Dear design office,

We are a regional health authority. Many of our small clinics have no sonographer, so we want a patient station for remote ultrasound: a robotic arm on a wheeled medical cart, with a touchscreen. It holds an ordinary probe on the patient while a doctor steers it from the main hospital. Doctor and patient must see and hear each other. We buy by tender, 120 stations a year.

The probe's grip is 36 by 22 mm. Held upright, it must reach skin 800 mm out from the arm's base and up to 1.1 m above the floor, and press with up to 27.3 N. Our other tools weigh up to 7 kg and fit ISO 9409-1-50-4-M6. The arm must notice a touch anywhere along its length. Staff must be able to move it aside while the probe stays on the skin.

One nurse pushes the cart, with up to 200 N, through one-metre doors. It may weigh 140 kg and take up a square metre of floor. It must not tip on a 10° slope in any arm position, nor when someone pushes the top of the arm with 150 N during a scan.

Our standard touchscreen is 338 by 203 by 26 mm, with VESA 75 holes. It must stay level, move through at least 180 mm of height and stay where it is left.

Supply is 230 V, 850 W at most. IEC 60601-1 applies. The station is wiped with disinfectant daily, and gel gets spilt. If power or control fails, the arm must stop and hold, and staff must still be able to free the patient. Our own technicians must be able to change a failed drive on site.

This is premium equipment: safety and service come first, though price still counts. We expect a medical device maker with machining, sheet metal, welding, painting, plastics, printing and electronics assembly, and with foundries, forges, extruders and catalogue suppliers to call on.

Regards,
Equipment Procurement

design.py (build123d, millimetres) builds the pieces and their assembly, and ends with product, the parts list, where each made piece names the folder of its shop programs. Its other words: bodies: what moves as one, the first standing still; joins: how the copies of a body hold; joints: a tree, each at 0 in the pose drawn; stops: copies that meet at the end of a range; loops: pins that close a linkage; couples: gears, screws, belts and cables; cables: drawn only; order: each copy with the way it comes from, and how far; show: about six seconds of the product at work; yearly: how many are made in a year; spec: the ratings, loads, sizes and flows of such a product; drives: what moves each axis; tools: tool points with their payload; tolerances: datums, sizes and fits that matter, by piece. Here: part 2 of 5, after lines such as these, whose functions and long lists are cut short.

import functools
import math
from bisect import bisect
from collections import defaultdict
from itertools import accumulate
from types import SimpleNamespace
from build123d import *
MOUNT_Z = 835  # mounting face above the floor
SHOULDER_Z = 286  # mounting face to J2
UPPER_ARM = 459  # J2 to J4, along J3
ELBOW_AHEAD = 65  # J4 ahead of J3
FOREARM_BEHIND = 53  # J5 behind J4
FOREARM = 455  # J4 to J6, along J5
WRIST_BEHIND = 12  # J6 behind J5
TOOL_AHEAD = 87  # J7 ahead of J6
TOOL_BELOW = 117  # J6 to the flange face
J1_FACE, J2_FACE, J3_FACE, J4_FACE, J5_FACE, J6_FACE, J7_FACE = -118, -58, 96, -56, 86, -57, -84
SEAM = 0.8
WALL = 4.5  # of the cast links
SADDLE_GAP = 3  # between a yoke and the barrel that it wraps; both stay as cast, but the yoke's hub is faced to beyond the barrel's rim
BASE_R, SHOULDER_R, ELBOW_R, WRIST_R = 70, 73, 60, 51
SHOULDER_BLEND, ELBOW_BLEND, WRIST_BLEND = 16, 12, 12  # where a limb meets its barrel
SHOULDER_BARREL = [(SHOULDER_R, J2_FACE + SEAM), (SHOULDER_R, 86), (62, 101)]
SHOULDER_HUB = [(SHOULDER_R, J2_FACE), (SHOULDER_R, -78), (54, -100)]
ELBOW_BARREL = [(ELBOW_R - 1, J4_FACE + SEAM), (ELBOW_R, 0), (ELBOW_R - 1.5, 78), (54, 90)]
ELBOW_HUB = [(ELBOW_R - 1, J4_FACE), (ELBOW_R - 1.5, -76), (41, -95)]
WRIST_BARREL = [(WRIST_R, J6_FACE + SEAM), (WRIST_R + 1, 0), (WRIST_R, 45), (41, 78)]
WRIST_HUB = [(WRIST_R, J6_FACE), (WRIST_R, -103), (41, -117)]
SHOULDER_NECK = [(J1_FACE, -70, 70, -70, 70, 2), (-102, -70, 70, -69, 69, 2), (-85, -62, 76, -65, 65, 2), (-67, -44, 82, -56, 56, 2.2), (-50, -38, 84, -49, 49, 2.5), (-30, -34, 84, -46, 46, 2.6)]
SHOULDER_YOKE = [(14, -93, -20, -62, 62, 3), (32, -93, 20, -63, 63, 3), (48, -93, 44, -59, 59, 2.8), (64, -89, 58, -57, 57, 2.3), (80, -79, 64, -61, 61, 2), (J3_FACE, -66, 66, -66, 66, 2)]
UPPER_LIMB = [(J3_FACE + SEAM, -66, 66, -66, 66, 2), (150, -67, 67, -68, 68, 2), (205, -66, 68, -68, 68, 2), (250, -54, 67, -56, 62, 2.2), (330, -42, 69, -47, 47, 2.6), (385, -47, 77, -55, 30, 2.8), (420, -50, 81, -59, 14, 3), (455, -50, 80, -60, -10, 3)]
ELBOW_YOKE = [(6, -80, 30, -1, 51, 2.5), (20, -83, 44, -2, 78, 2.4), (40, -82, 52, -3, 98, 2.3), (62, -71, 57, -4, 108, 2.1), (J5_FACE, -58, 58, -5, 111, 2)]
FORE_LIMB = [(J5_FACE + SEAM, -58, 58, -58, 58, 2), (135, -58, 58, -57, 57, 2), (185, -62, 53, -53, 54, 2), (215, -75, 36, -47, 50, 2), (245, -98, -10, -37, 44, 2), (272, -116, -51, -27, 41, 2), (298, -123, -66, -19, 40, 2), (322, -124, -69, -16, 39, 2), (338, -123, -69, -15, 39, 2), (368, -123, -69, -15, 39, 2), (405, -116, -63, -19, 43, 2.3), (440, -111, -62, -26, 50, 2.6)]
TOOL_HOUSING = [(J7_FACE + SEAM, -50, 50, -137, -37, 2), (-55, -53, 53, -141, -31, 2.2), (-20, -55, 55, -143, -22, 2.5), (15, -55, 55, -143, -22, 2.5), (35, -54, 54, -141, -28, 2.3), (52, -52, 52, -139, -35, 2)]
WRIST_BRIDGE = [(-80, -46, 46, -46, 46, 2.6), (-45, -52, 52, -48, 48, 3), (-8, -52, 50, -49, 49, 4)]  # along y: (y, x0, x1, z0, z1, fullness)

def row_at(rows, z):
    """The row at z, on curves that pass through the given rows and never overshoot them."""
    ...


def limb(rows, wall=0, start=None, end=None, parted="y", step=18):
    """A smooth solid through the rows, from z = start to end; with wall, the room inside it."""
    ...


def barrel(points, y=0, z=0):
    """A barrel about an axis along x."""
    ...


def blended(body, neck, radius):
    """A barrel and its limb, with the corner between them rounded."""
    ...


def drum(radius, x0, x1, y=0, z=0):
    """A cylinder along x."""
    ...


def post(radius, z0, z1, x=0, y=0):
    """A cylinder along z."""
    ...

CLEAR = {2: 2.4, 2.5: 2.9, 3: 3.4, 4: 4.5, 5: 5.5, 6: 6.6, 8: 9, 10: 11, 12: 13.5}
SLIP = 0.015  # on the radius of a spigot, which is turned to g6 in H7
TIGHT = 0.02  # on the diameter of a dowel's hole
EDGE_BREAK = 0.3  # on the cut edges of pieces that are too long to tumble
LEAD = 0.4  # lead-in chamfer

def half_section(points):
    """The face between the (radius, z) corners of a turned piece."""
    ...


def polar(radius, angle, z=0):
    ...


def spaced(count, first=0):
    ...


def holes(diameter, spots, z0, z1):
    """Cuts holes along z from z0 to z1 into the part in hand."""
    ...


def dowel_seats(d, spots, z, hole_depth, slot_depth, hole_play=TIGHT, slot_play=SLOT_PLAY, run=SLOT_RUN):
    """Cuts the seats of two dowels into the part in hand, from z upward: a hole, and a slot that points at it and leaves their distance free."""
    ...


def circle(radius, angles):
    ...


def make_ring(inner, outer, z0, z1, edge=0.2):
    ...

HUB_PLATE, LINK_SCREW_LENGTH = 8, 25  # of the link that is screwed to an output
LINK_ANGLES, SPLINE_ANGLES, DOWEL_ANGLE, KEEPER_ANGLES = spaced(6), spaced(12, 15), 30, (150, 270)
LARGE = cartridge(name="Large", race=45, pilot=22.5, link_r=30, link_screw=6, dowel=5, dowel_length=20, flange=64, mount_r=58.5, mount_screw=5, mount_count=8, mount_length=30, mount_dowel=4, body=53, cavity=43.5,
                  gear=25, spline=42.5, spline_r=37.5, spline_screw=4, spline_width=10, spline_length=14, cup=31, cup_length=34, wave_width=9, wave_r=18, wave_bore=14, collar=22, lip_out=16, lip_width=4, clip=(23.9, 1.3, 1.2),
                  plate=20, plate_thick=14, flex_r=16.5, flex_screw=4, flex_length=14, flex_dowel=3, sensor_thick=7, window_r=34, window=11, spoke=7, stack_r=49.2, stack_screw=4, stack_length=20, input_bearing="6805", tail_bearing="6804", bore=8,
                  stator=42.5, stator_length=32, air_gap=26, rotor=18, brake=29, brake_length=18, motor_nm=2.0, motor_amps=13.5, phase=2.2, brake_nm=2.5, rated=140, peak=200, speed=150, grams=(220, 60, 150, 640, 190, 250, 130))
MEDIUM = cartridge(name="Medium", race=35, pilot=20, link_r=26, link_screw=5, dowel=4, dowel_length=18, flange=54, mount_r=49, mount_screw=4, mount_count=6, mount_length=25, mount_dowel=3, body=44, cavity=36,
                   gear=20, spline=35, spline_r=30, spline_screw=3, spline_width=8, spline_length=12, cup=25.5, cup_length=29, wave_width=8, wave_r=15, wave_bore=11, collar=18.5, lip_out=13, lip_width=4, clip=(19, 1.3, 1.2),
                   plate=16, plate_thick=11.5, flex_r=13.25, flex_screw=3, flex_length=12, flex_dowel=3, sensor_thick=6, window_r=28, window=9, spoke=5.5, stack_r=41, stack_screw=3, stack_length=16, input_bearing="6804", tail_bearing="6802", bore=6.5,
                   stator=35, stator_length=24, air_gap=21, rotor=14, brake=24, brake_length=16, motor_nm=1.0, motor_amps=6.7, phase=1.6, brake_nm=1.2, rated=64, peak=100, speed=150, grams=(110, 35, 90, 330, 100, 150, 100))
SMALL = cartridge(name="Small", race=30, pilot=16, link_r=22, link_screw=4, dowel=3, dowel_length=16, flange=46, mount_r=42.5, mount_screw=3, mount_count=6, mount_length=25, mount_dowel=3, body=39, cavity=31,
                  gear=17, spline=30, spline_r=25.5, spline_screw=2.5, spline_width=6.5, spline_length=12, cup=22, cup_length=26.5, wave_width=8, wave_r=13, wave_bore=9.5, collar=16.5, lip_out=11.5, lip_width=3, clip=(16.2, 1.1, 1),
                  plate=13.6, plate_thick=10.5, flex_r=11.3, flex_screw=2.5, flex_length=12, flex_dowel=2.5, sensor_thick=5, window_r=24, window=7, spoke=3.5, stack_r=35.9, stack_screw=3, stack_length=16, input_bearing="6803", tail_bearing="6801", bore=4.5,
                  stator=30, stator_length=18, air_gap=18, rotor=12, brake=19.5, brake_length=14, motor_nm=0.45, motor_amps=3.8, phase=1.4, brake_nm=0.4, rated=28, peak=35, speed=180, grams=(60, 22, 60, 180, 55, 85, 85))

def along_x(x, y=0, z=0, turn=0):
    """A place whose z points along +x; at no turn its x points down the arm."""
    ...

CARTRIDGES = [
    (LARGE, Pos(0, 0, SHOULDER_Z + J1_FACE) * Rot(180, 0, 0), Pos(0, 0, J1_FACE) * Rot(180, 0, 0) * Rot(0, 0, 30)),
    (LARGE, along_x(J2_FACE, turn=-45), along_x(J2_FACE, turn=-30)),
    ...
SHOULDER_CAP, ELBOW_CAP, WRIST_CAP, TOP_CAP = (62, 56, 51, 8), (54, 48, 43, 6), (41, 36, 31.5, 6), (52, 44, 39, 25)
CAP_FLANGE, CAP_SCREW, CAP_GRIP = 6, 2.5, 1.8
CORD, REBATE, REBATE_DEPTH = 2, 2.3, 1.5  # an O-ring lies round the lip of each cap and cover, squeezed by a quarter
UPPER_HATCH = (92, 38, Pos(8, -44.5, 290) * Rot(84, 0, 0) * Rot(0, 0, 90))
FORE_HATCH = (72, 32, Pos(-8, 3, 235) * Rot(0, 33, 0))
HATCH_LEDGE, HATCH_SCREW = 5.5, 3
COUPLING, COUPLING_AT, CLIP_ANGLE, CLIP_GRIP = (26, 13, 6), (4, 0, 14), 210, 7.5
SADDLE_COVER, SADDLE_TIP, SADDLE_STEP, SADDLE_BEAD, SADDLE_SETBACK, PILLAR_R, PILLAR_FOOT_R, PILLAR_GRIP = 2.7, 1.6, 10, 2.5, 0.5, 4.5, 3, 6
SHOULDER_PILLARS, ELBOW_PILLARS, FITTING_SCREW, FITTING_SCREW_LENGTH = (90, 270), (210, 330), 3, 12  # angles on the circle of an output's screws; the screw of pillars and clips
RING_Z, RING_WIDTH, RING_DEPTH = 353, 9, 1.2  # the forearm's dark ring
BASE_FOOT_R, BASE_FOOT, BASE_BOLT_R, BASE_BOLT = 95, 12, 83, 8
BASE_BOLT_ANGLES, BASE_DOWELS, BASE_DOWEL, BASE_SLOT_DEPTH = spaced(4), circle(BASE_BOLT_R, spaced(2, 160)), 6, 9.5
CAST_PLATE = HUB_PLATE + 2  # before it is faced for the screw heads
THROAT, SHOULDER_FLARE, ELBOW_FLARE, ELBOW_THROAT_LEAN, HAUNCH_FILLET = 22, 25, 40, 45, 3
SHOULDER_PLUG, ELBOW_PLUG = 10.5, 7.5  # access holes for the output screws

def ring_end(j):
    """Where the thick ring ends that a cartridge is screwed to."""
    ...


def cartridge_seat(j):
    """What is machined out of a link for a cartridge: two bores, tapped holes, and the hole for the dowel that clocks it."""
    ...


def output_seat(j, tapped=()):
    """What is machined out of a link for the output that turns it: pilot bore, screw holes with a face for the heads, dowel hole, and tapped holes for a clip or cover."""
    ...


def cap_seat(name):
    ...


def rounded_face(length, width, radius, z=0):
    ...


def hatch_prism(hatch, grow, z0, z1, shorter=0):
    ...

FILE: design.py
def hatch_screws(hatch):
    return [(way * (hatch[0] / 2 - 7), 0) for way in (-1, 1)]


def hatch_window(hatch, grow=0, bottom=-HATCH_LEDGE - 1, top=1):
    return hatch_prism(hatch, grow - 4, bottom, top, 18)


def hatch_seat(hatch):
    return [hatch_prism(hatch, 0, 0, 16), hatch_window(hatch), hatch_window(hatch, REBATE, -REBATE_DEPTH), *(hatch[2] * post(HATCH_SCREW / 2, -HATCH_LEDGE - 0.5, 1, *p) for p in hatch_screws(hatch))]


def barrel_room(outline, y=0, z=0):
    """The room in a barrel, from (radius, x) corners."""
    return along_x(0, y, z) * Solid.revolve(half_section([(0, outline[0][1]), *outline, (0, outline[-1][1])]), 360, Axis.Z)


def saddle(radius, face):
    return drum(radius + SADDLE_GAP, face, 90)


def yoke_relief():
    """Blunts the shoulder yoke's lips, so that they clear the shoulder's neck."""
    return Solid.extrude(Face(Wire.make_polygon([(x, -80, z) for x, z in ((J2_FACE, 0), (70, 0), (70, 69), (J2_FACE, 57))])), (0, 160, 0))


@functools.cache
def forearm_ring_section():
    """The ring's lens-shaped section, turned about the forearm."""
    _, x0, x1, y0, y1, _ = row_at(FORE_LIMB, RING_Z)
    radius = (x1 - x0) / 2 + 0.3
    ends = [(radius, 0, way * RING_WIDTH / 2) for way in (-1, 1)]
    lens = Face(Wire([Edge.make_three_point_arc(ends[0], (radius + bulge, 0, 0), ends[1]) for bulge in (-RING_DEPTH - 0.3, 0.6)]))
    return Pos((x0 + x1) / 2, (y0 + y1) / 2, RING_Z), Solid.revolve(lens, 360, Axis.Z)


# Each link is a skin, less the room that its core leaves, less what is machined.
@functools.cache
def base_form():
    top = SHOULDER_Z + J1_FACE - SEAM
    ring = top + SEAM - ring_end(LARGE)
    skin = Solid.revolve(half_section([(0, 0), (BASE_FOOT_R, 0), (BASE_FOOT_R, BASE_FOOT + 0.8), (BASE_R + 3, BASE_FOOT + 4), (BASE_R, BASE_FOOT + 9), (BASE_R, top), (0, top)]), 360, Axis.Z)
    room = Solid.revolve(half_section([(0, -1), (BASE_R - WALL, -1), (BASE_R - WALL, ring - 8), (LARGE.body + 1, ring), (0, ring)]), 360, Axis.Z)
    return skin, room


@functools.cache
def shoulder_form():
    inner, end = SHOULDER_R - WALL, SHOULDER_BARREL[-1][1] - CAP_FLANGE
    ring = J2_FACE + ring_end(LARGE)
    neck = limb(SHOULDER_NECK, WALL, start=J1_FACE + CAST_PLATE, end=-40, step=14) - drum(SHOULDER_R - 1, J2_FACE, ring + 2)
    bosses = [post(SHOULDER_PLUG / 2 + 3.5, z - 6, SHOULDER_R, x, y) for x, y, z in shoulder_plugs() if x > ring]
    return blended(barrel(SHOULDER_BARREL), limb(SHOULDER_NECK, step=14), SHOULDER_BLEND), barrel_room([(LARGE.body + 1, ring), (inner, ring + 4), (inner, end - 9), (inner - 6, end)]) - bosses + neck


def haunched(room, face, flare, gap, lean=0):
    """What a yoke's haunches leave of the room in its neck: a throat behind the hub's face, which flares before it."""
    half = [(2 * face, THROAT / 2), (face, THROAT / 2), (-2 * face, THROAT / 2 - 3 * face * math.tan(math.radians(flare)))]
    with BuildPart() as part:
        add(room)
        with BuildSketch(Plane.XY.rotated((-lean, 0, 0))):
            Polygon(*[(x, -y) for x, y in half], *half[::-1], align=None)
            if gap:
                offset(amount=-gap, kind=Kind.INTERSECTION)
        extrude(amount=-3 * face, mode=Mode.INTERSECT)
        fillet(part.edges().filter_by(GeomType.LINE).group_by(Axis.Z)[-1], HAUNCH_FILLET)
    return part.solid()


def shoulder_yoke_neck(gap=0):
    """The room in the neck, or what stays that gap inside it."""
    room = limb(SHOULDER_YOKE, WALL + gap, start=30 + gap, end=J3_FACE - CAST_PLATE, step=14)
    return haunched(room, J2_FACE, SHOULDER_FLARE, gap) - drum(SHOULDER_R - WALL - 2 + gap, J2_FACE - CAST_PLATE, 90)


@functools.cache
def shoulder_yoke_form():
    inner, plate, end = SHOULDER_R - WALL, J2_FACE - CAST_PLATE, SHOULDER_HUB[-1][1] + CAP_FLANGE
    return barrel(SHOULDER_HUB) + limb(SHOULDER_YOKE, step=14), barrel_room([(inner - 3, plate), (inner, plate - 3), (inner, end + 14), (inner - 9, end)]) + shoulder_yoke_neck()


@functools.cache
def upper_arm_form():
    at, inner, end = (-ELBOW_AHEAD, UPPER_ARM), ELBOW_R - WALL - 0.8, ELBOW_BARREL[-1][1] - CAP_FLANGE
    ring = J4_FACE + ring_end(MEDIUM)
    tube = limb(UPPER_LIMB, WALL, start=J3_FACE + ring_end(MEDIUM), end=446, parted="x") - drum(ELBOW_R - 2, J4_FACE, ring + 2, *at) - hatch_prism(UPPER_HATCH, 4, -HATCH_LEDGE, 16)
    return blended(barrel(ELBOW_BARREL, *at), limb(UPPER_LIMB, parted="x"), ELBOW_BLEND), barrel_room([(MEDIUM.body + 1, ring), (inner, ring + 6), (inner - 0.7, end - 6), (inner - 3, end)], *at) + tube


def elbow_yoke_neck(gap=0):
    room = limb(ELBOW_YOKE, WALL + gap, start=20 + gap, end=J5_FACE - CAST_PLATE, parted="x", step=14)
    return haunched(room, J4_FACE, ELBOW_FLARE, gap, ELBOW_THROAT_LEAN) - drum(ELBOW_R - WALL - 3.5 + gap, J4_FACE - CAST_PLATE, 90)


@functools.cache
def elbow_yoke_form():
    inner, plate, end = ELBOW_R - WALL - 1.5, J4_FACE - CAST_PLATE, ELBOW_HUB[-1][1] + CAP_FLANGE
    neck = elbow_yoke_neck() - [post(ELBOW_PLUG / 2 + 3, 0, z + 7, x, y) for x, y, z in elbow_plugs()]
    return barrel(ELBOW_HUB) + limb(ELBOW_YOKE, parted="x", step=14), barrel_room([(inner - 3, plate), (inner, plate - 3), (inner - 0.5, end + 12), (inner - 9, end)]) + neck


@functools.cache
def forearm_form():
    at, inner, plate, end = (WRIST_BEHIND, FOREARM), WRIST_R - WALL, J6_FACE - CAST_PLATE, WRIST_HUB[-1][1] + CAP_FLANGE
    tube = limb(FORE_LIMB, WALL, start=J5_FACE + ring_end(SMALL), end=425, step=14) - hatch_prism(FORE_HATCH, 4, -HATCH_LEDGE, 16)
    place, ring = forearm_ring_section()
    return barrel(WRIST_HUB, *at) + limb(FORE_LIMB, step=14) - place * ring, barrel_room([(inner - 3, plate), (inner, plate - 3), (inner, end + 8), (inner - 5, end)], *at) + tube


@functools.cache
def wrist_form():
    inner, end, ring = WRIST_R - WALL, WRIST_BARREL[-1][1] - CAP_FLANGE, J6_FACE + ring_end(SMALL)
    skin = blended(barrel(WRIST_BARREL), Rot(-90, 0, 0) * limb(WRIST_BRIDGE, parted="x") + limb(TOOL_HOUSING, parted="x"), WRIST_BLEND)
    foot, top, rim = J7_FACE + ring_end(SMALL), TOOL_HOUSING[-1][0] - CAP_FLANGE, TOP_CAP[1] + 2
    haunch = Solid.make_cone(rim + top - foot + 1, rim - 1, top - foot + 2, Plane((0, -TOOL_AHEAD, foot - 1)))
    housing = (limb(TOOL_HOUSING, WALL, start=foot, end=top, parted="x") & haunch) + Rot(-90, 0, 0) * limb(WRIST_BRIDGE, WALL, end=-16, parted="x")
    return skin, barrel_room([(SMALL.body + 1, ring), (inner, ring + 5), (inner, 45), (inner - 2.5, 60), (inner - 7, end)]) + (housing - drum(WRIST_R - 1, J6_FACE, ring + 2))


def shoulder_plugs():
    """The access holes over J1's screws: the top of each plug."""
    spots = [(CARTRIDGES[0][2] * Pos(*polar(LARGE.link_r, a))).position for a in LINK_ANGLES]
    return [(p.X, p.Y, math.sqrt(SHOULDER_R**2 - (abs(p.Y) + SHOULDER_PLUG / 2) ** 2)) for p in spots]


def elbow_plugs():
    """The two of J5's screws that can't be reached through the saddle."""
    return [(x, FOREARM_BEHIND + y, 21) for x, y, _ in circle(SMALL.link_r, LINK_ANGLES[1:3])]


def make_base():
    skin, room = base_form()
    with BuildPart() as part:
        add(skin)
        add([room, CARTRIDGES[0][1] * cartridge_seat(LARGE)], mode=Mode.SUBTRACT)
        holes(CLEAR[BASE_BOLT], circle(BASE_BOLT_R, BASE_BOLT_ANGLES), 0, BASE_FOOT)
        holes(16, circle(BASE_BOLT_R, BASE_BOLT_ANGLES), BASE_FOOT, BASE_FOOT + 5)
        dowel_seats(BASE_DOWEL, BASE_DOWELS, 0, BASE_FOOT + 5, BASE_SLOT_DEPTH)
    return part.part


def make_shoulder():
    skin, room = shoulder_form()
    with BuildPart() as part:
        add(skin)
        add(room, mode=Mode.SUBTRACT)
        add([CARTRIDGES[0][2] * output_seat(LARGE), CARTRIDGES[1][1] * cartridge_seat(LARGE), *cap_seat("shoulder")], mode=Mode.SUBTRACT)
        holes(SHOULDER_PLUG, shoulder_plugs(), 35, SHOULDER_R + 1)
        holes(SHOULDER_PLUG, [p for p in shoulder_plugs() if p[0] < -LARGE.link_r / 2], -SHOULDER_R - 10, -35)
    return part.part


def make_shoulder_yoke():
    skin, room = shoulder_yoke_form()
    with BuildPart() as part:
        add(skin)
        add([saddle(SHOULDER_R, J2_FACE), yoke_relief()], mode=Mode.SUBTRACT)
        add(room, mode=Mode.SUBTRACT)
        add([CARTRIDGES[1][2] * output_seat(LARGE, [CLIP_ANGLE]), CARTRIDGES[2][2] * output_seat(MEDIUM, SHOULDER_PILLARS), *cap_seat("shoulder yoke")], mode=Mode.SUBTRACT)
    return part.part


def make_upper_arm():
    skin, room = upper_arm_form()
    with BuildPart() as part:
        add(skin)
        add(room, mode=Mode.SUBTRACT)
        add([CARTRIDGES[2][1] * cartridge_seat(MEDIUM), CARTRIDGES[3][1] * cartridge_seat(MEDIUM), *cap_seat("elbow"), *hatch_seat(UPPER_HATCH)], mode=Mode.SUBTRACT)
    return part.part


def make_elbow_yoke():
    skin, room = elbow_yoke_form()
    with BuildPart() as part:
        add(skin)
        add(saddle(ELBOW_R, J4_FACE), mode=Mode.SUBTRACT)
        add(room, mode=Mode.SUBTRACT)
        add([CARTRIDGES[3][2] * output_seat(MEDIUM, [CLIP_ANGLE]), CARTRIDGES[4][2] * output_seat(SMALL, ELBOW_PILLARS), *cap_seat("elbow yoke")], mode=Mode.SUBTRACT)
        holes(ELBOW_PLUG, elbow_plugs(), 5, 45)
    return part.part


def make_forearm():
    skin, room = forearm_form()
    with BuildPart() as part:
        add(skin)
        add(room, mode=Mode.SUBTRACT)
        add([CARTRIDGES[4][1] * cartridge_seat(SMALL), CARTRIDGES[5][2] * output_seat(SMALL, [CLIP_ANGLE]), *cap_seat("forearm"), *hatch_seat(FORE_HATCH)], mode=Mode.SUBTRACT)
    return part.part


def make_wrist():
    skin, room = wrist_form()
    with BuildPart() as part:
        add(skin)
        add(room, mode=Mode.SUBTRACT)
        add([CARTRIDGES[5][1] * cartridge_seat(SMALL), CARTRIDGES[6][1] * cartridge_seat(SMALL), *cap_seat("wrist"), *cap_seat("top")], mode=Mode.SUBTRACT)
    return part.part


def make_cap(cap):
    """A crowned cap with a lip that enters the link, and four sunk screws."""
    radius, screws, opening, height = cap
    lip, rim = opening - 0.3, min(height - 1.6, 15)
    edge = radius - 0.75 * rim
    with BuildPart() as part:
        with BuildSketch(Plane.XZ):
            with BuildLine():
                Polyline((lip - 2, rim - 2.8), (lip - 2, -2.5), (lip - 0.5, -2.5), (lip, -2), (lip, 0), (radius, 0))
                RadiusArc((radius, 0), (edge, rim), -1.7 * rim)
                TangentArc((0, height), (edge, rim), tangent=(1, 0))
                Line((0, height), (0, height - 2.5))
                TangentArc((0, height - 2.5), (lip - 2, rim - 2.8), tangent=(1, 0))
            make_face()
        revolve(axis=Axis.Z)
        holes(CLEAR[CAP_SCREW], circle(screws, spaced(4)), 0, height)
        holes(5.2, circle(screws, spaced(4)), CAP_GRIP, height)
    return part.part


def make_hatch(hatch, rows, parted, step):
    """A piece of the limb's skin with a flat back, and a lip that enters the window."""
    with BuildPart() as part:
        add(hatch[2].inverse() * limb(rows, parted=parted, step=step))
        add(hatch[2].inverse() * hatch_prism(hatch, -0.3, 0, 16), mode=Mode.INTERSECT)
        add(hatch[2].inverse() * hatch_window(hatch, -0.3, -2.5, 0))
        holes(CLEAR[HATCH_SCREW], hatch_screws(hatch), 0, 16)
        holes(6.2, hatch_screws(hatch), 2, 16)
    return part.part


def make_upper_arm_cover():
    return make_hatch(UPPER_HATCH, UPPER_LIMB, "x", 18)


def make_forearm_cover():
    return make_hatch(FORE_HATCH, FORE_LIMB, "y", 14)


def saddle_skin(neck, hollow):
    """What closes a neck's room over hub and saddle; hollow(by) is the saddle, grown by so much. The far end is thinner, to slip in under the wall."""
    grown = lambda by: Pos(-SADDLE_SETBACK - by, 0, 0) * hollow(by)
    return neck & (grown(SADDLE_COVER).split(Plane.YZ.offset(SADDLE_STEP), Keep.BOTTOM) + grown(SADDLE_TIP) - grown(0))


def shoulder_saddle_skin(gap):
    return saddle_skin(shoulder_yoke_neck(gap), lambda by: saddle(SHOULDER_R + by, J2_FACE) + Pos(0, 0, by) * yoke_relief())


def elbow_saddle_skin(gap):
    return saddle_skin(elbow_yoke_neck(gap), lambda by: saddle(ELBOW_R + by, J4_FACE))


def pillars(k, angles):
    """Where a saddle cover's pillars stand under the hub of joint k."""
    j, _, output = CARTRIDGES[k]
    return [tuple((output * Pos(*polar(j.link_r, a, -HUB_PLATE))).position) for a in angles]


def make_saddle_cover(skin, radius, feet):
    with BuildPart() as part:
        with Locations(*feet):
            Cylinder(PILLAR_FOOT_R, PILLAR_GRIP, align=(Align.CENTER, Align.CENTER, Align.MAX))
        add([post(PILLAR_R, 0, z - PILLAR_GRIP + 2, x, y) for x, y, z in feet])
        add(saddle(radius, -radius), mode=Mode.SUBTRACT)
        add(skin(SADDLE_BEAD))
        holes(CLEAR[FITTING_SCREW], feet, 0, feet[0][2])
        holes(6.2, feet, 0, feet[0][2] - PILLAR_GRIP)
    return part.part


def make_shoulder_saddle_cover():
    return make_saddle_cover(shoulder_saddle_skin, SHOULDER_R, pillars(2, SHOULDER_PILLARS))


def make_elbow_saddle_cover():
    return make_saddle_cover(elbow_saddle_skin, ELBOW_R, pillars(4, ELBOW_PILLARS))


def make_saddle_bead(skin):
    with BuildPart() as part:
        add(skin(0))
        add(skin(SADDLE_BEAD), mode=Mode.SUBTRACT)
    return part.part


def make_coupling_clip():
    """A post between two screw heads, with two sprung jaws."""
    (_, width, height), middle, jaw, barb = COUPLING, COUPLING_AT[2], 1.2, 0.4
    floor, top = middle - height / 2 - 5, middle + height / 2 + 1.5
    with BuildPart() as part:
        with BuildSketch(Plane.YZ):
            with Locations((0, floor)):
                Rectangle(width + 2 * jaw, top - floor, align=(Align.CENTER, Align.MIN))
            with Locations((0, middle)):
                RectangleRounded(width, height, 1.5, mode=Mode.SUBTRACT)
                Rectangle(width - 2 * barb, height, align=(Align.CENTER, Align.MIN), mode=Mode.SUBTRACT)
            with Locations((0, top - 0.75)):
                Trapezoid(width + 2 * barb, 1.5, 60, rotation=180, mode=Mode.SUBTRACT)
        extrude(amount=5, both=True)
        Cylinder(3.5, floor, align=(Align.CENTER, Align.CENTER, Align.MIN))
        holes(CLEAR[FITTING_SCREW], [(0, 0)], 0, middle)
        holes(6, [(0, 0)], CLIP_GRIP, middle)
    return part.part


def make_o_ring(bore, cord=CORD):
    with BuildPart() as part:
        Torus((bore + cord) / 2, cord / 2)
    return part.part


def make_cover_seal(hatch):
    """An O-ring, as it lies round a cover's lip."""
    path = (hatch[2].inverse() * hatch_window(hatch, CORD / 2, 0)).faces().sort_by(Axis.Z)[0].outer_wire()
    with BuildPart() as part:
        with BuildSketch(Plane(path @ 0, z_dir=path % 0)):
            Circle(CORD / 2)
        sweep(path=path)
    return part.part


def make_forearm_ring():
    with BuildPart() as part:
        add(forearm_ring_section()[1])
    return part.part


def make_plug(diameter, length):
    """Three ribs bite in the hole."""
    ribs = [corner for k in (3, 2, 1) for corner in ((diameter / 2 - 0.3, -length * k / 3), (diameter / 2 + 0.1, -length * (k - 0.5) / 3), (diameter / 2 + 0.1, -length * (k - 1) / 3))]
    with BuildPart() as part:
        revolve(half_section([(0, -length), *ribs, (0, 0)]), Axis.Z)
    return part.part


# ---------------------------------------------------------------- Tool flange and probe holder; z = 0 is the flange's face
OUTPUT_Z = TOOL_BELOW + J7_FACE
FLANGE_R, TOOL_BOLT_R, TOOL_RECESS_R, TOOL_DOWEL = 31.5, 25, 15.75, 6  # ISO 9409-1-50-4-M6
TOOL_ANGLES, TOOL_DOWEL_ANGLE = spaced(4, 45), 90
TOOL_POSITION = 0.02  # tolerance of position for register and dowel hole, so that any adapter fits any flange
RING_R, RIM_Z, RIM_BOLT_R, RIM_SPIGOT_R = 48, OUTPUT_Z - 6, 39.5, 27
RIM_ANGLES, RIM_DOWEL, RIM_DOWEL_SPOT = spaced(6, 30), 3, polar(RIM_BOLT_R, 0)
TOOL_RECESS, SOCKET_THREAD, SOCKET_PITCH, SOCKET_WALL, SOCKET_NUT = 6, 8, 0.5, 4.5, 2.5  # an M8 panel socket to IEC 61076-2-104 sits in the flange's side, clear of the recess
SOCKET_BACK, TOOL_PLUG_D, TOOL_PLUG_END = 16, 7, 24  # the plug on its back passes J7's liner
SOCKET_FLAT, SOCKET_Z, SOCKET_FLOOR, SOCKET_ROOF = 30.5, 14.4, 8.2, 20.5  # the flat that it sits on, its axis, and the floor and mouth of the pocket behind it
SOCKET_SIDE = Pos(SOCKET_FLAT + TOOL_RECESS, 0, SOCKET_Z) * Rot(0, -90, 0)  # its z points at J7's axis
ADAPTER, TONGUE_Y = 12, -55
HOLDER_BACK, HOLDER_END = -37, -168
HOLDER_ROWS = [(HOLDER_END, -34, 34, -66, -26, 3), (-120, -34, 34, -65, -26, 3), (-40, -33, 33, -66, -26, 3), (0, -32, 32, -66, -27, 3), (12, -29, 29, -63, -29, 2.8), (21, -20, 20, -55, -33, 2.4)]
HOLDER_SCREWS = [(-14, -46), (14, -46)]
PAD_LENGTH, PAD_WIDTH, PAD, PAD_Z = 56, 26, 2, -132  # two thumb screws clamp the probe between rubber pads
PROBE_WIDTH, PROBE_THICK, PROBE_TIP = 36, 22, -215
PAD_SQUEEZE = 0.3
PROBE_Y = HOLDER_BACK + PAD - PAD_SQUEEZE + PROBE_THICK / 2
JAW_Y, JAW_THICK, JAW_SCREW_X = HOLDER_BACK + 2 * (PAD - PAD_SQUEEZE) + PROBE_THICK, 7, 26
DIMPLE_Z, DIMPLE_R, DIMPLE_DEPTH = -120, 60, 1.5  # a thumb rest in the holder's front
CLIP_AT = (26, -42)  # x and z of the cable clip's screw


def make_flange_ring():
    """Sits on J7's output and carries the tool flange."""
    j, seat = SMALL, OUTPUT_Z - HUB_PLATE
    with BuildPart() as part:
        revolve(half_section([(j.pilot, seat, LEAD), (RIM_SPIGOT_R - SLIP, seat, LEAD), (RIM_SPIGOT_R - SLIP, RIM_Z), (RING_R, RIM_Z, 1), (RING_R, OUTPUT_Z, LEAD), (j.pilot, OUTPUT_Z, LEAD)]), Axis.Z)
        holes(CLEAR[j.link_screw], circle(j.link_r, LINK_ANGLES), seat, OUTPUT_Z)
        holes(j.dowel + TIGHT, circle(j.link_r, [DOWEL_ANGLE]), seat, OUTPUT_Z)
        holes(3, circle(RIM_BOLT_R, RIM_ANGLES), RIM_Z, OUTPUT_Z)
        holes(RIM_DOWEL - TIGHT, [RIM_DOWEL_SPOT], RIM_Z, OUTPUT_Z)
    return part.part


def make_tool_flange():
    length, width = 36, 18  # of the pocket for the socket's nut, plug and leads
    with BuildPart() as part:
        revolve(half_section([
            (0, TOOL_RECESS), (TOOL_RECESS_R, TOOL_RECESS), (TOOL_RECESS_R, 0, 0.5), (FLANGE_R, 0, 0.8), (FLANGE_R, RIM_Z - 3), (RING_R - 3, RIM_Z - 3, LEAD), (RING_R - 3, RIM_Z),
            (RIM_SPIGOT_R, RIM_Z, LEAD), (RIM_SPIGOT_R, SOCKET_ROOF), (0, SOCKET_ROOF)]), Axis.Z)
        with BuildSketch(Plane.XY.offset(SOCKET_FLOOR)):
            with Locations((SOCKET_FLAT - SOCKET_WALL - length / 2, 0)):
                RectangleRounded(length, width, 3)
        extrude(amount=RIM_Z - SOCKET_FLOOR, mode=Mode.SUBTRACT)
        add([SOCKET_SIDE * post(6.5, 0, TOOL_RECESS), SOCKET_SIDE * post((SOCKET_THREAD + 0.1) / 2, 0, TOOL_RECESS + SOCKET_WALL + 1)], mode=Mode.SUBTRACT)
        holes(6, circle(TOOL_BOLT_R, TOOL_ANGLES), 0, 14)
        holes(TOOL_DOWEL + TIGHT, circle(TOOL_BOLT_R, [TOOL_DOWEL_ANGLE]), 0, 8)
        holes(CLEAR[3], circle(RIM_BOLT_R, RIM_ANGLES), RIM_Z - 3, RIM_Z)
        holes(RIM_DOWEL + TIGHT, [RIM_DOWEL_SPOT], RIM_Z - 3, RIM_Z)
    return part.part


def make_tool_socket():
    with BuildPart() as part:
        with BuildSketch(Plane.XY.offset(TOOL_RECESS)):
            RegularPolygon(5, 6, major_radius=False)
        extrude(amount=0.8 - TOOL_RECESS)
        add(post(SOCKET_THREAD / 2, TOOL_RECESS, SOCKET_BACK))
        holes(5.6, [(0, 0)], 0, 2)
        holes(5.2, [(0, 0)], SOCKET_BACK - 3, SOCKET_BACK)
    return part.part


def make_socket_nut():
    with BuildPart() as part:
        with BuildSketch():
            RegularPolygon(5, 6, major_radius=False)
            Circle(SOCKET_THREAD / 2, mode=Mode.SUBTRACT)
        extrude(amount=SOCKET_NUT)
    return part.part


def make_tool_plug():
    with BuildPart() as part:
        revolve(half_section([(0, SOCKET_BACK - 3), (2.62, SOCKET_BACK - 3, 0.3), (2.62, SOCKET_BACK), (TOOL_PLUG_D / 2, SOCKET_BACK), (TOOL_PLUG_D / 2, TOOL_PLUG_END, 0.2), (0, TOOL_PLUG_END)]), Axis.Z)
    return part.part


def make_holder_adapter():
    with BuildPart() as part:
        with BuildSketch(Plane.XY.offset(-ADAPTER)) as outline:
            Circle(FLANGE_R)
            with Locations((0, TONGUE_Y / 2)):
                Rectangle(44, -TONGUE_Y)
            fillet(outline.vertices().filter_by_position(Axis.Y, TONGUE_Y, -10), 7)
        extrude(amount=ADAPTER)
        revolve(half_section([(0, 0), (TOOL_RECESS_R - SLIP, 0), (TOOL_RECESS_R - SLIP, 4, 0.5), (0, 4)]), Axis.Z)
        holes(CLEAR[6], circle(TOOL_BOLT_R, TOOL_ANGLES), -ADAPTER, 0)
        holes(10.5, circle(TOOL_BOLT_R, TOOL_ANGLES), -ADAPTER, 6.5 - ADAPTER)
        holes(TOOL_DOWEL - TIGHT, circle(TOOL_BOLT_R, [TOOL_DOWEL_ANGLE]), -ADAPTER, 0)
        holes(4, HOLDER_SCREWS, -ADAPTER, 0)
    return part.part


def toward_back(x, y, z):
    """A place whose z points along +y."""
    return Pos(x, y, z) * Rot(-90, 0, 0)

def make_holder_body():
    """A block with a raised grip; the probe lies against the flat wall in its lower half."""
    with BuildPart() as part:
        add(limb(HOLDER_ROWS, step=9))
        with BuildSketch(Plane.XZ.offset(58)):
            with Locations((0, -40)):
                SlotOverall(88, 27, rotation=90)
        extrude(amount=15)
        fillet(part.faces().sort_by(Axis.Y)[0].edges(), 5)
        with Locations((0, row_at(HOLDER_ROWS, DIMPLE_Z)[3] + DIMPLE_DEPTH - DIMPLE_R, DIMPLE_Z)):
            Sphere(DIMPLE_R, mode=Mode.SUBTRACT)
        with BuildSketch(Plane.YZ):
            Polygon((-70, HOLDER_END + 20), (-70, HOLDER_END - 1), (-44, HOLDER_END - 1), align=None)
        extrude(amount=40, both=True, mode=Mode.SUBTRACT)
        with Locations((0, HOLDER_BACK + 10, HOLDER_END / 2)):
            Box(PROBE_WIDTH + 3, 20, -HOLDER_END + 2, mode=Mode.SUBTRACT)
        with Locations((0, HOLDER_BACK + 10, 5)):
            Box(80, 20, 2 * ADAPTER + 10 + 0.6, mode=Mode.SUBTRACT)
        with Locations((0, (TONGUE_Y - 0.3 + HOLDER_BACK) / 2 + 1, 0.15 - ADAPTER / 2)):
            Box(44.6, HOLDER_BACK - TONGUE_Y + 2.3, ADAPTER + 0.3, mode=Mode.SUBTRACT)
        with Locations((0, -46, -58)):  # pocket for the screws' heads
            Box(38, 24, 80, mode=Mode.SUBTRACT)
        holes(CLEAR[4], HOLDER_SCREWS, -ADAPTER - 7, -ADAPTER)
        holes(7.5, HOLDER_SCREWS, HOLDER_END - 1, -90)
        for x, z in ((-JAW_SCREW_X, PAD_Z), (JAW_SCREW_X, PAD_Z), CLIP_AT):
            with Locations(toward_back(x, -31, z)):
                Cylinder(2.5, 24, mode=Mode.SUBTRACT)
            with Locations(toward_back(x, -26, z)):
                Cylinder(5.5, 10, mode=Mode.SUBTRACT)
    return part.part


def make_holder_jaw():
    with BuildPart() as part:
        with BuildSketch(Plane.XZ.offset(-JAW_Y)):
            with Locations((0, PAD_Z)):
                RectangleRounded(2 * JAW_SCREW_X + 16, 70, 8)
        extrude(amount=-JAW_THICK)
        with BuildSketch(Plane.XY.offset(PAD_Z)):
            with Locations((0, JAW_Y + JAW_THICK / 2 - 2)):
                RectangleRounded(2 * JAW_SCREW_X + 17, JAW_THICK + 14, 5)
            with Locations((0, JAW_Y - 10)):
                Rectangle(PROBE_WIDTH + 3, 20, mode=Mode.SUBTRACT)
        rib = extrude(amount=2.5, both=True, mode=Mode.PRIVATE)
        add([Pos(0, 0, dz) * rib for dz in (-26, -12, 12, 26)])
        with Locations(*[toward_back(x, JAW_Y, PAD_Z) for x in (-JAW_SCREW_X, JAW_SCREW_X)]):
            Cylinder(CLEAR[4] / 2, 20, mode=Mode.SUBTRACT)
    return part.part


def make_holder_pad():
    with BuildPart() as part:
        with BuildSketch():
            RectangleRounded(PAD_WIDTH, PAD_LENGTH, 4)
        extrude(amount=PAD)
    return part.part


def make_cable_clip():
    """Holds the probe's cable against the holder."""
    x, z = CLIP_AT
    with BuildPart() as part:
        with Locations(toward_back(x, -31, z)):
            Cylinder(5, 9, align=(Align.CENTER, Align.CENTER, Align.MIN))
        with BuildSketch(Plane.XZ.offset(24)):
            with Locations((x, z - 13)):
                SlotOverall(46, 12, rotation=90)
        extrude(amount=-8)
        with BuildSketch(Plane.XY.offset(z - 14)):
            with Locations((x / 2, -20)):
                Rectangle(x, 5)
            with Locations((0, PROBE_Y)):
                Circle(7)
                Circle(3.3, mode=Mode.SUBTRACT)
            with Locations((-6, PROBE_Y)):
                Rectangle(10, 4.5, mode=Mode.SUBTRACT)
        extrude(amount=5, both=True)
        with Locations(toward_back(x, -22, z)):
            Cylinder(CLEAR[4] / 2, 24, mode=Mode.SUBTRACT)
        with Locations(toward_back(x, -20, z)):
            Cylinder(4, 12, align=(Align.CENTER, Align.CENTER, Align.MIN), mode=Mode.SUBTRACT)
    return part.part


def make_thumb_screw():
    with BuildPart() as part:
        revolve(half_section([(0, -35), (2, -35, 0.4), (2, 0), (4, 0), (4, 6), (8, 6, 0.5), (8, 9.5, 0.5), (0, 9.5)]), Axis.Z)
    return part.part


def make_insert():
    return make_ring(2, 2.5, -8, 0, 0)


def make_probe():
    with BuildPart() as part:
        with BuildSketch(Plane.XZ.offset(-PROBE_Y)) as outline:
            with BuildLine():
                Polyline((0, -80), (8, -80), (PROBE_WIDTH / 2, -98), (PROBE_WIDTH / 2, -169), (39, -176), (41, -200))
                TangentArc((0, PROBE_TIP), (41, -200), tangent=(1, 0))
                mirror(about=Plane.YZ)
            make_face()
            fillet(outline.vertices().filter_by_position(Axis.Y, -205, -172), 11)
        extrude(amount=PROBE_THICK / 2, both=True)
        fillet(part.faces().filter_by(Axis.Y).edges(), 4)
        add(post(3.6, -81, -66, 0, PROBE_Y))
    return part.part


# ---------------------------------------------------------------- The cart's frame
PLATE, SHELF = 12.7, 4.76
CHASSIS_Z, SHELF_Z = 200, 640
CHASSIS_TOP, TOP_PLATE_Z = CHASSIS_Z + PLATE, MOUNT_Z - PLATE
POST, POST_WALL, POST_X, POST_YS = 31.75, 1.9, 107, (-85, 68)
POSTS = [(side * POST_X, y) for side in (1, -1) for y in POST_YS]
COLUMN_Y, COLUMN, COLUMN_WALL, COLUMN_TOP, COLUMN_EXIT_Z = 200, 38.1, 9.53, 999, 590
COLUMN_SCREWS, COLUMN_DOWELS, COLUMN_DOWEL = circle((COLUMN - COLUMN_WALL) / 2, spaced(4, 45)), circle((COLUMN - COLUMN_WALL) / 2, spaced(2)), 5
CHASSIS_SLOT_DEPTH, CHASSIS_HOLE, CHASSIS_HOLES = 7, 60, [(0, -60), (0, 40)]
LEG_REACH, LEG_SCREWS, LEG_ANGLE, CASTOR_HEIGHT, CASTOR_TRAIL, WHEEL_R = 410, (0, 60), 47, 125, 35, 50
LEG_BOSS_R = 22
LEGS = [Pos(side * 90, y, 0) * Rot(0, 0, way * (90 - side * (90 - LEG_ANGLE))) for side in (1, -1) for y, way in ((-5, -1), (195, 1))]
LEG_ROWS = [(-21, 168, 205, -30, 30, 2.4), (10, 163, 209, -38, 38, 2.5), (80, 161, 207, -40, 40, 2.5), (150, 159, 198, -38, 38, 2.4), (250, 146, 188, -35, 35, 2.4), (LEG_REACH - 10, 130, 176, -34, 34, 2.4), (LEG_REACH + 16, 131, 168, -29, 29, 2.4), (LEG_REACH + 30, 138, 158, -15, 15, 2.2)]  # along the leg: (x, z0, z1, y0, y1, fullness)
CONTROLLER_SCREWS = [(x, y) for x in (-60, 60) for y in (-100, 120)]
TRANSFORMER_SCREWS = [(x, y) for x in (-50, 50) for y in (240, 285)]
COMPUTER_SCREWS = [(x, y) for x in (-60, 60) for y in (55, 150)]
CAMERA_SCREWS, BATTERY_SCREWS = [(-30, -117), (30, -117)], [(-35, -92), (35, -92)]
BACK_Y, SHELL_WALL, SHELL_DRAFT = 360, 3, 2.6  # the covers' back wall; each half leans by its draft
# The inlet plate stands inside that wall, from chassis to shelf. Its sockets show through a window in the covers, and their terminals lie inside the cart.
INLET_PLATE, INLET_HALF, INLET_BEND_R, INLET_Z, INLET_WINDOW, INLET_WINDOW_R = 3.04, 104, 4, 400, (184, 50), 8
INLET_X, INLET_SCREWS, EARTH_X, EARTH_STUD = 50, [(-31, 0), (31, 0)], -14, (122, 290)
INLET_BODY, INLET_ROOM = (47, 28), 0.8  # its cut-out is so much larger, before the powder coat
NETWORK_X, VIDEO_X, D_HOLE, D_SCREWS = 28, 66, 24, [(-9.5, 12), (9.5, -12)]  # D-series cut-outs
BACK_SCREWS = [(25, z) for z in (240, 500, 620)]
SHELF_HOLE, SHELF_HOLES, CLAMP_AT, CLAMP_SCREW, SCREEN_CABLE = 24, [(-55, COLUMN_Y), (-90, COLUMN_Y)], (55, 196), 14, 11  # one hole for mains, one for signals
SPACER, RIVET_NUT, RIVET_NUT_HEAD, SHELL_SCREW_ZS, PANEL_SCREW_ZS = 45, 6, 1, (270, 560, 770), (380, 600)


def on_back(side, x=0, z=0, out=0):
    """A place on the inlet plate's outer face, x from the middle toward that side; its z looks out of the cart's back, and its y up."""
    return Pos(0, BACK_Y - SHELL_WALL, z) * Rot(0, 0, -side * SHELL_DRAFT) * Pos(side * x, out, 0) * Rot(90, 180, 0)


def back_edge(front):
    """The part of chassis and shelf that reaches from y = front back to the inlet plate."""
    ridge = BACK_Y - SHELL_WALL - INLET_PLATE / math.cos(math.radians(SHELL_DRAFT))
    corner = ridge - INLET_HALF * math.tan(math.radians(SHELL_DRAFT))
    Polygon((-INLET_HALF, front), (INLET_HALF, front), (INLET_HALF, corner), (0, ridge), (-INLET_HALF, corner), align=None)


def leg_screws():
    return [(leg * Pos(x, 0, 0)).position for leg in LEGS for x in LEG_SCREWS]


def at_column(spots):
    return [(x, COLUMN_Y + y) for x, y, _ in spots]


def make_chassis_plate():
    with BuildPart() as part:
        with BuildSketch():
            with Locations((0, 98)):
                RectangleRounded(304, 464, 30)
            back_edge(320)
        extrude(amount=PLATE)
        holes(CHASSIS_HOLE, CHASSIS_HOLES, 0, PLATE)
        chamfer(part.faces().filter_by(Plane.XY).edges(), EDGE_BREAK)
        holes(10, [tuple(p) for p in leg_screws()], 0, PLATE)
        holes(CLEAR[6], CONTROLLER_SCREWS + TRANSFORMER_SCREWS, 0, PLATE)
        holes(CLEAR[5], at_column(COLUMN_SCREWS), 0, PLATE)
        dowel_seats(COLUMN_DOWEL, at_column(COLUMN_DOWELS), PLATE, -PLATE, -CHASSIS_SLOT_DEPTH)
        holes(5, [EARTH_STUD], 0, PLATE)
    return part.part


def make_post():
    """Square tube, drilled for rivet nuts on all four faces, so that it serves at any corner."""
    with BuildPart() as part:
        with BuildSketch():
            RectangleRounded(POST, POST, 3)
            RectangleRounded(POST - 2 * POST_WALL, POST - 2 * POST_WALL, 3 - POST_WALL, mode=Mode.SUBTRACT)
        extrude(amount=TOP_PLATE_Z - CHASSIS_TOP)
        with Locations(*[along_x(0, 0, z - CHASSIS_TOP) for z in SHELL_SCREW_ZS], *[toward_back(0, 0, z - CHASSIS_TOP) for z in PANEL_SCREW_ZS]):
            Cylinder(RIVET_NUT / 2, POST + 2, mode=Mode.SUBTRACT)
    return part.part


def make_shelf():
    """Carries the computer, and roofs transformer and inlet."""
    with BuildPart() as part:
        with BuildSketch():
            with Locations((0, 62)):
                RectangleRounded(276, 356, 14)
            back_edge(230)
            with Locations(*POSTS):
                RectangleRounded(POST + 0.3, POST + 0.3, 2.5, mode=Mode.SUBTRACT)
        extrude(amount=SHELF)
        holes(COLUMN + 0.3, [(0, COLUMN_Y)], 0, SHELF)
        holes(90, [(0, -20)], 0, SHELF)
        holes(SHELF_HOLE, SHELF_HOLES, 0, SHELF)
        holes(4, [(CLAMP_AT[0] + CLAMP_SCREW, CLAMP_AT[1])], 0, SHELF)
        holes(CLEAR[5], COMPUTER_SCREWS + BATTERY_SCREWS, 0, SHELF)
    return part.part


def make_top_plate():
    with BuildPart() as part:
        with BuildSketch():
            with Locations((0, -17)):
                RectangleRounded(266, 230, 24)
        extrude(amount=PLATE)
        holes(100, [(0, 0)], 0, PLATE)
        holes(BASE_BOLT, circle(BASE_BOLT_R, BASE_BOLT_ANGLES), 0, PLATE)
        holes(BASE_DOWEL - TIGHT, BASE_DOWELS, 0, PLATE)
        holes(CLEAR[4], CAMERA_SCREWS, 0, PLATE)
        holes(13, [(0, -112)], 0, PLATE)
    return part.part


def make_inlet_plate():
    """Folded a little down its middle, so that both covers lie on it."""
    ridge = BACK_Y - SHELL_WALL
    through = lambda d, place, spots: [place * post(d / 2, -INLET_PLATE - 1, 1, x, y) for x, y in spots]
    with BuildPart() as part:
        with BuildSketch(Plane.XY.offset(CHASSIS_Z + 4)) as outline:
            ends = [tuple(on_back(side, INLET_HALF, 0, out).position)[:2] for side, out in ((1, -INLET_PLATE), (1, 0), (-1, 0), (-1, -INLET_PLATE))]
            Polygon(*ends[:2], (0, ridge), *ends[2:], (0, ridge - INLET_PLATE / math.cos(math.radians(SHELL_DRAFT))), align=None)
            for k, radius in ((0, INLET_BEND_R), (-1, INLET_BEND_R + INLET_PLATE)):
                fillet(outline.vertices().filter_by_position(Axis.X, -0.01, 0.01).sort_by(Axis.Y)[k], radius)
        extrude(amount=SHELF_Z + SHELF - CHASSIS_Z - 4)
        extrude(on_back(1, INLET_X, INLET_Z) * rounded_face(*(size + INLET_ROOM for size in INLET_BODY), 1.5), amount=-INLET_PLATE, mode=Mode.SUBTRACT)
        add(through(3, on_back(1, INLET_X, INLET_Z), INLET_SCREWS), mode=Mode.SUBTRACT)
        for x in (NETWORK_X, VIDEO_X):
            add(through(D_HOLE, on_back(-1, x, INLET_Z), [(0, 0)]) + through(3, on_back(-1, x, INLET_Z), D_SCREWS), mode=Mode.SUBTRACT)
        add([hole for side in (1, -1) for x, z in BACK_SCREWS for hole in through(4, on_back(side, x, z), [(0, 0)])], mode=Mode.SUBTRACT)
    return part.part


def make_column():
    """Carries swing arm and console; the stop button's cable runs down its bore."""
    length = COLUMN_TOP - CHASSIS_TOP
    with BuildPart() as part:
        add(make_ring(COLUMN / 2 - COLUMN_WALL, COLUMN / 2, 0, length, 0))
        holes(5, COLUMN_SCREWS, 0, 18)
        holes(5, COLUMN_SCREWS, length - 18, length)
        holes(COLUMN_DOWEL - TIGHT, COLUMN_DOWELS, 0, 11)
        holes(COLUMN_DOWEL - TIGHT, COLUMN_DOWELS, length - 11, length)
        with Locations(toward_back(0, 0, SWING_Z + SWING_PIN_Z - CHASSIS_TOP)):
            Cylinder((SWING_PIN - TIGHT) / 2, COLUMN + 2, mode=Mode.SUBTRACT)
        with Locations(toward_back(0, -COLUMN / 2, COLUMN_EXIT_Z - CHASSIS_TOP)):
            Cylinder(6, COLUMN - 8, mode=Mode.SUBTRACT)
    return part.part


def leg_skin():
    """With the castor's boss, and with draft on both ends."""
    with BuildPart() as part:
        add(Plane(origin=(0, 0, 0), x_dir=(0, 0, 1), z_dir=(1, 0, 0)).location * limb(LEG_ROWS, step=12))
        add(post(LEG_BOSS_R, CASTOR_HEIGHT, 150, LEG_REACH))
        split(bisect_by=Plane.XY.offset(CHASSIS_Z), keep=Keep.BOTTOM)
        for row, way in ((LEG_ROWS[0], -1), (LEG_ROWS[-1], 1)):
            for side in (1, -1):
                split(bisect_by=Plane((row[0] - way * 0.2, 0, 0), z_dir=(way, side * 0.05, 0)), keep=Keep.BOTTOM)
    return part.solid()


def make_leg():
    with BuildPart() as part:
        add(leg_skin())
        chamfer(part.faces().sort_by(Axis.Z)[0].edges(), EDGE_BREAK)
        holes(CLEAR[10], [(x, 0) for x in LEG_SCREWS], 150, CHASSIS_Z)
        holes(18, [(x, 0) for x in LEG_SCREWS], 150, CHASSIS_Z - 18)
        holes(12, [(LEG_REACH, 0)], CASTOR_HEIGHT, CASTOR_HEIGHT + 26)
    return part.part


def make_castor_stem():
    with BuildPart() as part:
        revolve(half_section([(0, 75), (8, 75), (8, CASTOR_HEIGHT - 6), (0, CASTOR_HEIGHT - 6)]), Axis.Z)
        with BuildSketch(Plane.XY.offset(CASTOR_HEIGHT - 6)):
            RegularPolygon(12, 6, major_radius=False)
        extrude(amount=6)
        add(post(6, CASTOR_HEIGHT, CASTOR_HEIGHT + 20))
    return part.part


def make_castor_body():
    with BuildPart() as part:
        with BuildSketch(Plane.XZ):
            with Locations((CASTOR_TRAIL, WHEEL_R)):
                Circle(WHEEL_R - 5)
        extrude(amount=17.5, both=True)
        add(post(17, 45, CASTOR_HEIGHT - 6.05))
        with Locations(Pos(CASTOR_TRAIL + 38, 0, 88) * Rot(0, -15, 0)):  # brake pedal
            Box(44, 28, 7)
        holes(16.1, [(0, 0)], 74, CASTOR_HEIGHT)
        with Locations(toward_back(CASTOR_TRAIL, 0, WHEEL_R)):
            Cylinder(5.05, 40, mode=Mode.SUBTRACT)
    return part.part


def make_castor_wheels():
    with BuildPart() as part:
        revolve(half_section([(0, -36), (40, -36), (WHEEL_R, -34, 2), (WHEEL_R, -18, 2), (5, -18), (5, 18), (WHEEL_R, 18, 2), (WHEEL_R, 34, 2), (40, 36), (0, 36)]), Axis.Z)
    return part.part


def make_unit(size, centre, screws, thread):
    """A bought unit in a case, standing on z = 0, with tapped holes in its floor."""
    with BuildPart() as part:
        with BuildSketch():
            with Locations(centre):
                RectangleRounded(size[0], size[1], 5)
        extrude(amount=size[2])
        holes(thread, screws, 0, 12)
    return part.part


CONTROLLER, TRANSFORMER, COMPUTER, BATTERY = ((176, 280, 330), (0, 25)), ((200, 74, 130), (0, 263)), ((170, 125, 60), (0, 102)), ((96, 30, 64), (0, -92))


def make_depth_camera():
    with BuildPart() as part:
        with BuildSketch(Plane.XZ.offset(105)):
            with Locations((0, WINDOW_Z - MOUNT_Z)):
                SlotOverall(96, 25)
        extrude(amount=24)
        with Locations(*[(x, y, 15) for x, y in CAMERA_SCREWS]):
            Box(14, 20, 30)
        with Locations(*[toward_back(x, -129, WINDOW_Z - MOUNT_Z) for x in (-32, -6, 30)]):
            Cylinder(6, 3, mode=Mode.SUBTRACT)
        holes(4, CAMERA_SCREWS, 0, 10)
    return part.part


def make_inlet():
    """Its flange lies on z = 0, and its mouth looks along +z."""
    with BuildPart() as part:
        with BuildSketch():
            RectangleRounded(72, 34, 4)
        extrude(amount=3)
        with BuildSketch():
            RectangleRounded(*INLET_BODY, 2)
        extrude(amount=-35)
        with Locations((-8, 0, -5)):
            Box(24, 17, 17, mode=Mode.SUBTRACT)
        with Locations((14, 0, 4)):
            Box(11, 18, 4)
        holes(CLEAR[3], INLET_SCREWS, 0, 3)
    return part.part


def make_inlet_boot():
    """Stretched over the inlet; it covers the terminals while a cover is off."""
    with BuildPart() as part:
        with BuildSketch(Plane.XY.offset(-8)):
            RectangleRounded(50, 32, 4)
        extrude(amount=-39)
        with BuildSketch(Plane.XY.offset(-8)):
            RectangleRounded(44.6, 26.4, 1.5)
        extrude(amount=-37, mode=Mode.SUBTRACT)
        holes(7, [(0, 0)], -47, -45)
        holes(3, [(EARTH_X, 0)], -47, -45)
    return part.part


def make_panel_socket(mouth):
    """A D-series feed-through with a mouth of that width and height; its flange lies on z = 0."""
    with BuildPart() as part:
        with BuildSketch():
            RectangleRounded(26, 31, 3.5)
        extrude(amount=2)
        add(post(D_HOLE / 2 - 0.2, -38, 0))
        with Locations((0, 0, -3)):
            Box(*mouth, 12, mode=Mode.SUBTRACT)
        holes(CLEAR[3], D_SCREWS, 0, 2)
    return part.part


def make_grommet(hole, wall, bore):
    inner, seat, lip = bore / 2, hole / 2, hole / 2 + 2
    with BuildPart() as part:
        revolve(half_section([(inner, -2), (lip, -2, 0.8), (lip, 0), (seat, 0), (seat, wall), (lip, wall), (lip, wall + 2, 0.8), (inner, wall + 2)]), Axis.Z)
    return part.part


def make_cable_clamp():
    """Holds the screen's cables on the shelf."""
    radius = SCREEN_CABLE / 2 + 1
    with BuildPart() as part:
        with BuildSketch(Plane.XZ):
            with Locations((0, radius)):
                Circle(radius)
            Rectangle(CLAMP_SCREW + 6, 1.5, align=(Align.MIN, Align.MIN))
            with Locations((0, radius)):
                Circle(radius - 1.05, mode=Mode.SUBTRACT)
        extrude(amount=6, both=True)
        holes(CLEAR[4], [(CLAMP_SCREW, 0)], 0, 1.5)
    return part.part


def make_rivet_nut():
    """Without the bulge that it is given behind the wall"""
    with BuildPart() as part:
        revolve(half_section([(2, -10), (RIVET_NUT / 2, -10), (RIVET_NUT / 2, 0), (4.5, 0), (4.5, RIVET_NUT_HEAD), (2, RIVET_NUT_HEAD)]), Axis.Z)
    return part.part


def make_spacer():
    with BuildPart() as part:
        with BuildSketch():
            RegularPolygon(4, 6, major_radius=False)
        extrude(amount=SPACER)
        Cylinder(2, 8, align=(Align.CENTER, Align.CENTER, Align.MAX))
        holes(4, [(0, 0)], SPACER - 12, SPACER)
    return part.part


# ---------------------------------------------------------------- The cart's covers
SHELL_SEAM, SHELL_EDGE_R, SHELL_BOTTOM, DECK_Z = 0.6, 33, 203, 981
SHELL_HALF = POST_X + POST / 2 + RIVET_NUT_HEAD + SPACER + SHELL_WALL
SHELL_SIDE = [(-148, 100, 0), (-148, 964, 38), (-30, DECK_Z, 200), (90, DECK_Z, 42), (158, 838, 36), (BACK_Y, 806, 120), (BACK_Y, 100, 0)]  # (y, z, corner radius)
SHELL_LEAN, SHELL_CREASE_Z, SHELL_CREASE_SLOPE, SHELL_CREASE_R = 8, 836, 20, 150  # the side leans in above a rising crease
VENT, VENT_XS, VENT_ZS = 7, (109, 120, 131), (*range(260, 309, 12), *range(584, 621, 12), *range(664, 701, 12))  # air for controller and computer, through the back wall
PANEL_HALF, PANEL_TOP, PANEL_BOTTOM, PANEL_R, PANEL_DEPTH = 124, 950, 300, 52, 20
PANEL_FACE = POST_YS[0] - POST / 2 - RIVET_NUT_HEAD - SPACER - SHELL_WALL
PANEL_BORDER, PANEL_RECESS = 36, 10
WINDOW_Z, WINDOW, BEZEL = 872, (118, 38), 4
GRILLE_Z, GRILLE_PITCH, GRILLE_HOLE = 765, 9, 3
MICROPHONE_X = 5 * GRILLE_PITCH  # behind a hole of the grille
BASE_HOLE, COLUMN_HOLE, LEAD_HOLE, LEAD_HOLE_Y = 2 * BASE_R + 3, COLUMN + 3, 20, 256
SEAL_FOOT, SEAL_THICK, SEAL_SQUEEZE, SEAL_BEAD = 6, 2, 0.1, 0.5  # silicone profiles under the seam and round base and column keep spilt liquid out


def side_outline(corners, inset=0):
    """A face in the YZ plane through (y, z, corner radius), moved in by inset."""
    face = Face(Wire.make_polygon([(0, y, z) for y, z, _ in corners]))
    for y, z, radius in corners:
        if radius:
            face = face.fillet_2d(radius, [face.vertices().sort_by_distance((0, y, z))[0]])
    return Face(face.outer_wire().offset_2d(-inset, kind=Kind.INTERSECTION)) if inset else face


@functools.cache
def cart_half(inset=0):
    """The right half of the cart's body as a solid, running on below its hem."""
    lean = Pos(SHELL_HALF, 0, SHELL_CREASE_Z) * Rot(SHELL_CREASE_SLOPE, 0, 0) * Rot(0, 90 - SHELL_LEAN, 0) * Pos(0, 0, -inset)
    with BuildPart() as part:
        face = side_outline(SHELL_SIDE, inset)
        extrude(face if face.normal_at().X > 0 else -face, amount=SHELL_HALF - inset, taper=SHELL_DRAFT)
        split(bisect_by=Plane(lean), keep=Keep.BOTTOM)
        sides = part.faces().filter_by(lambda f: f.normal_at().X > 0.9)
        fillet([e for e in sides.edges() if sum(e in f.edges() for f in sides) == 2], SHELL_CREASE_R - inset)
        sides = part.faces().filter_by(lambda f: f.normal_at().X > 0.9)
        fillet([e for e in sides.edges() if e.center().Z > 110 and sum(e in f.edges() for f in sides) == 1], SHELL_EDGE_R - inset)
    return part.solid()


def panel_outline(grow=0):
    return Pos(0, (PANEL_TOP + PANEL_BOTTOM) / 2) * rounded_face(2 * (PANEL_HALF + grow), PANEL_TOP - PANEL_BOTTOM + 2 * grow, PANEL_R + grow)


PANEL_PLACE = Pos(0, PANEL_FACE, 0) * Rot(90, 0, 0)  # its z looks out of the cart's front


def panel_opening():
    return Solid.extrude(PANEL_PLACE * panel_outline(1), Vector(0, 40, 0))


@functools.cache
def make_right_shell():
    with BuildPart() as part:
        add(cart_half())
        add(cart_half(SHELL_WALL), mode=Mode.SUBTRACT)
        split(bisect_by=Plane.XY.offset(SHELL_BOTTOM))
        split(bisect_by=Plane.YZ.offset(SHELL_SEAM / 2))
        add(panel_opening(), mode=Mode.SUBTRACT)
        holes(BASE_HOLE, [(0, 0)], 940, DECK_Z + 5)
        holes(COLUMN_HOLE, [(0, COLUMN_Y)], 810, 860)
        holes(LEAD_HOLE, [(0, LEAD_HOLE_Y)], 810, 860)
        with Locations(*[along_x(SHELL_HALF, y, z) for y in POST_YS for z in SHELL_SCREW_ZS]):
            Cylinder(CLEAR[4] / 2 + 0.25, 10, mode=Mode.SUBTRACT)
        with Locations(*[on_back(1, x, z) for x in VENT_XS for z in VENT_ZS]):
            Cylinder(VENT / 2, 4 * SHELL_WALL, mode=Mode.SUBTRACT)
        with Locations(*[on_back(1, x, z) for x, z in BACK_SCREWS]):
            Cylinder(CLEAR[4] / 2 + 0.25, 4 * SHELL_WALL, mode=Mode.SUBTRACT)
        with BuildSketch(Plane.XZ.offset(-BACK_Y)):
            with Locations((0, INLET_Z)):
                RectangleRounded(*INLET_WINDOW, INLET_WINDOW_R)
        extrude(amount=15, mode=Mode.SUBTRACT)
    return part.part


def make_left_shell():
    with BuildPart() as part:
        add(mirror(make_right_shell(), Plane.YZ, mode=Mode.PRIVATE))
    return part.part


@functools.cache
def deck_layer(top, bottom):
    """What lies between those two depths under the covers' skin, near the seam."""
    def core(inset):
        face = side_outline(SHELL_SIDE, inset)
        half = Solid.extrude_taper(face if face.normal_at().X > 0 else -face, (90, 0, 0), SHELL_DRAFT)
        return half + half.mirror(Plane.YZ)

    return core(top) - core(bottom)


def make_collar_seal(hole, radius, y):
    """An L-profile round what stands up through the deck."""
    with BuildPart() as part:
        for top, outer in ((0.5, hole / 2 + 2 * SEAL_SQUEEZE), (SHELL_WALL, hole / 2 + SEAL_FOOT)):
            add(deck_layer(top, SHELL_WALL + SEAL_THICK) & post(outer, 800, DECK_Z + 5, 0, y))
        holes(2 * radius - 4 * SEAL_SQUEEZE, [(0, y)], 800, DECK_Z + 5)
    return part.part
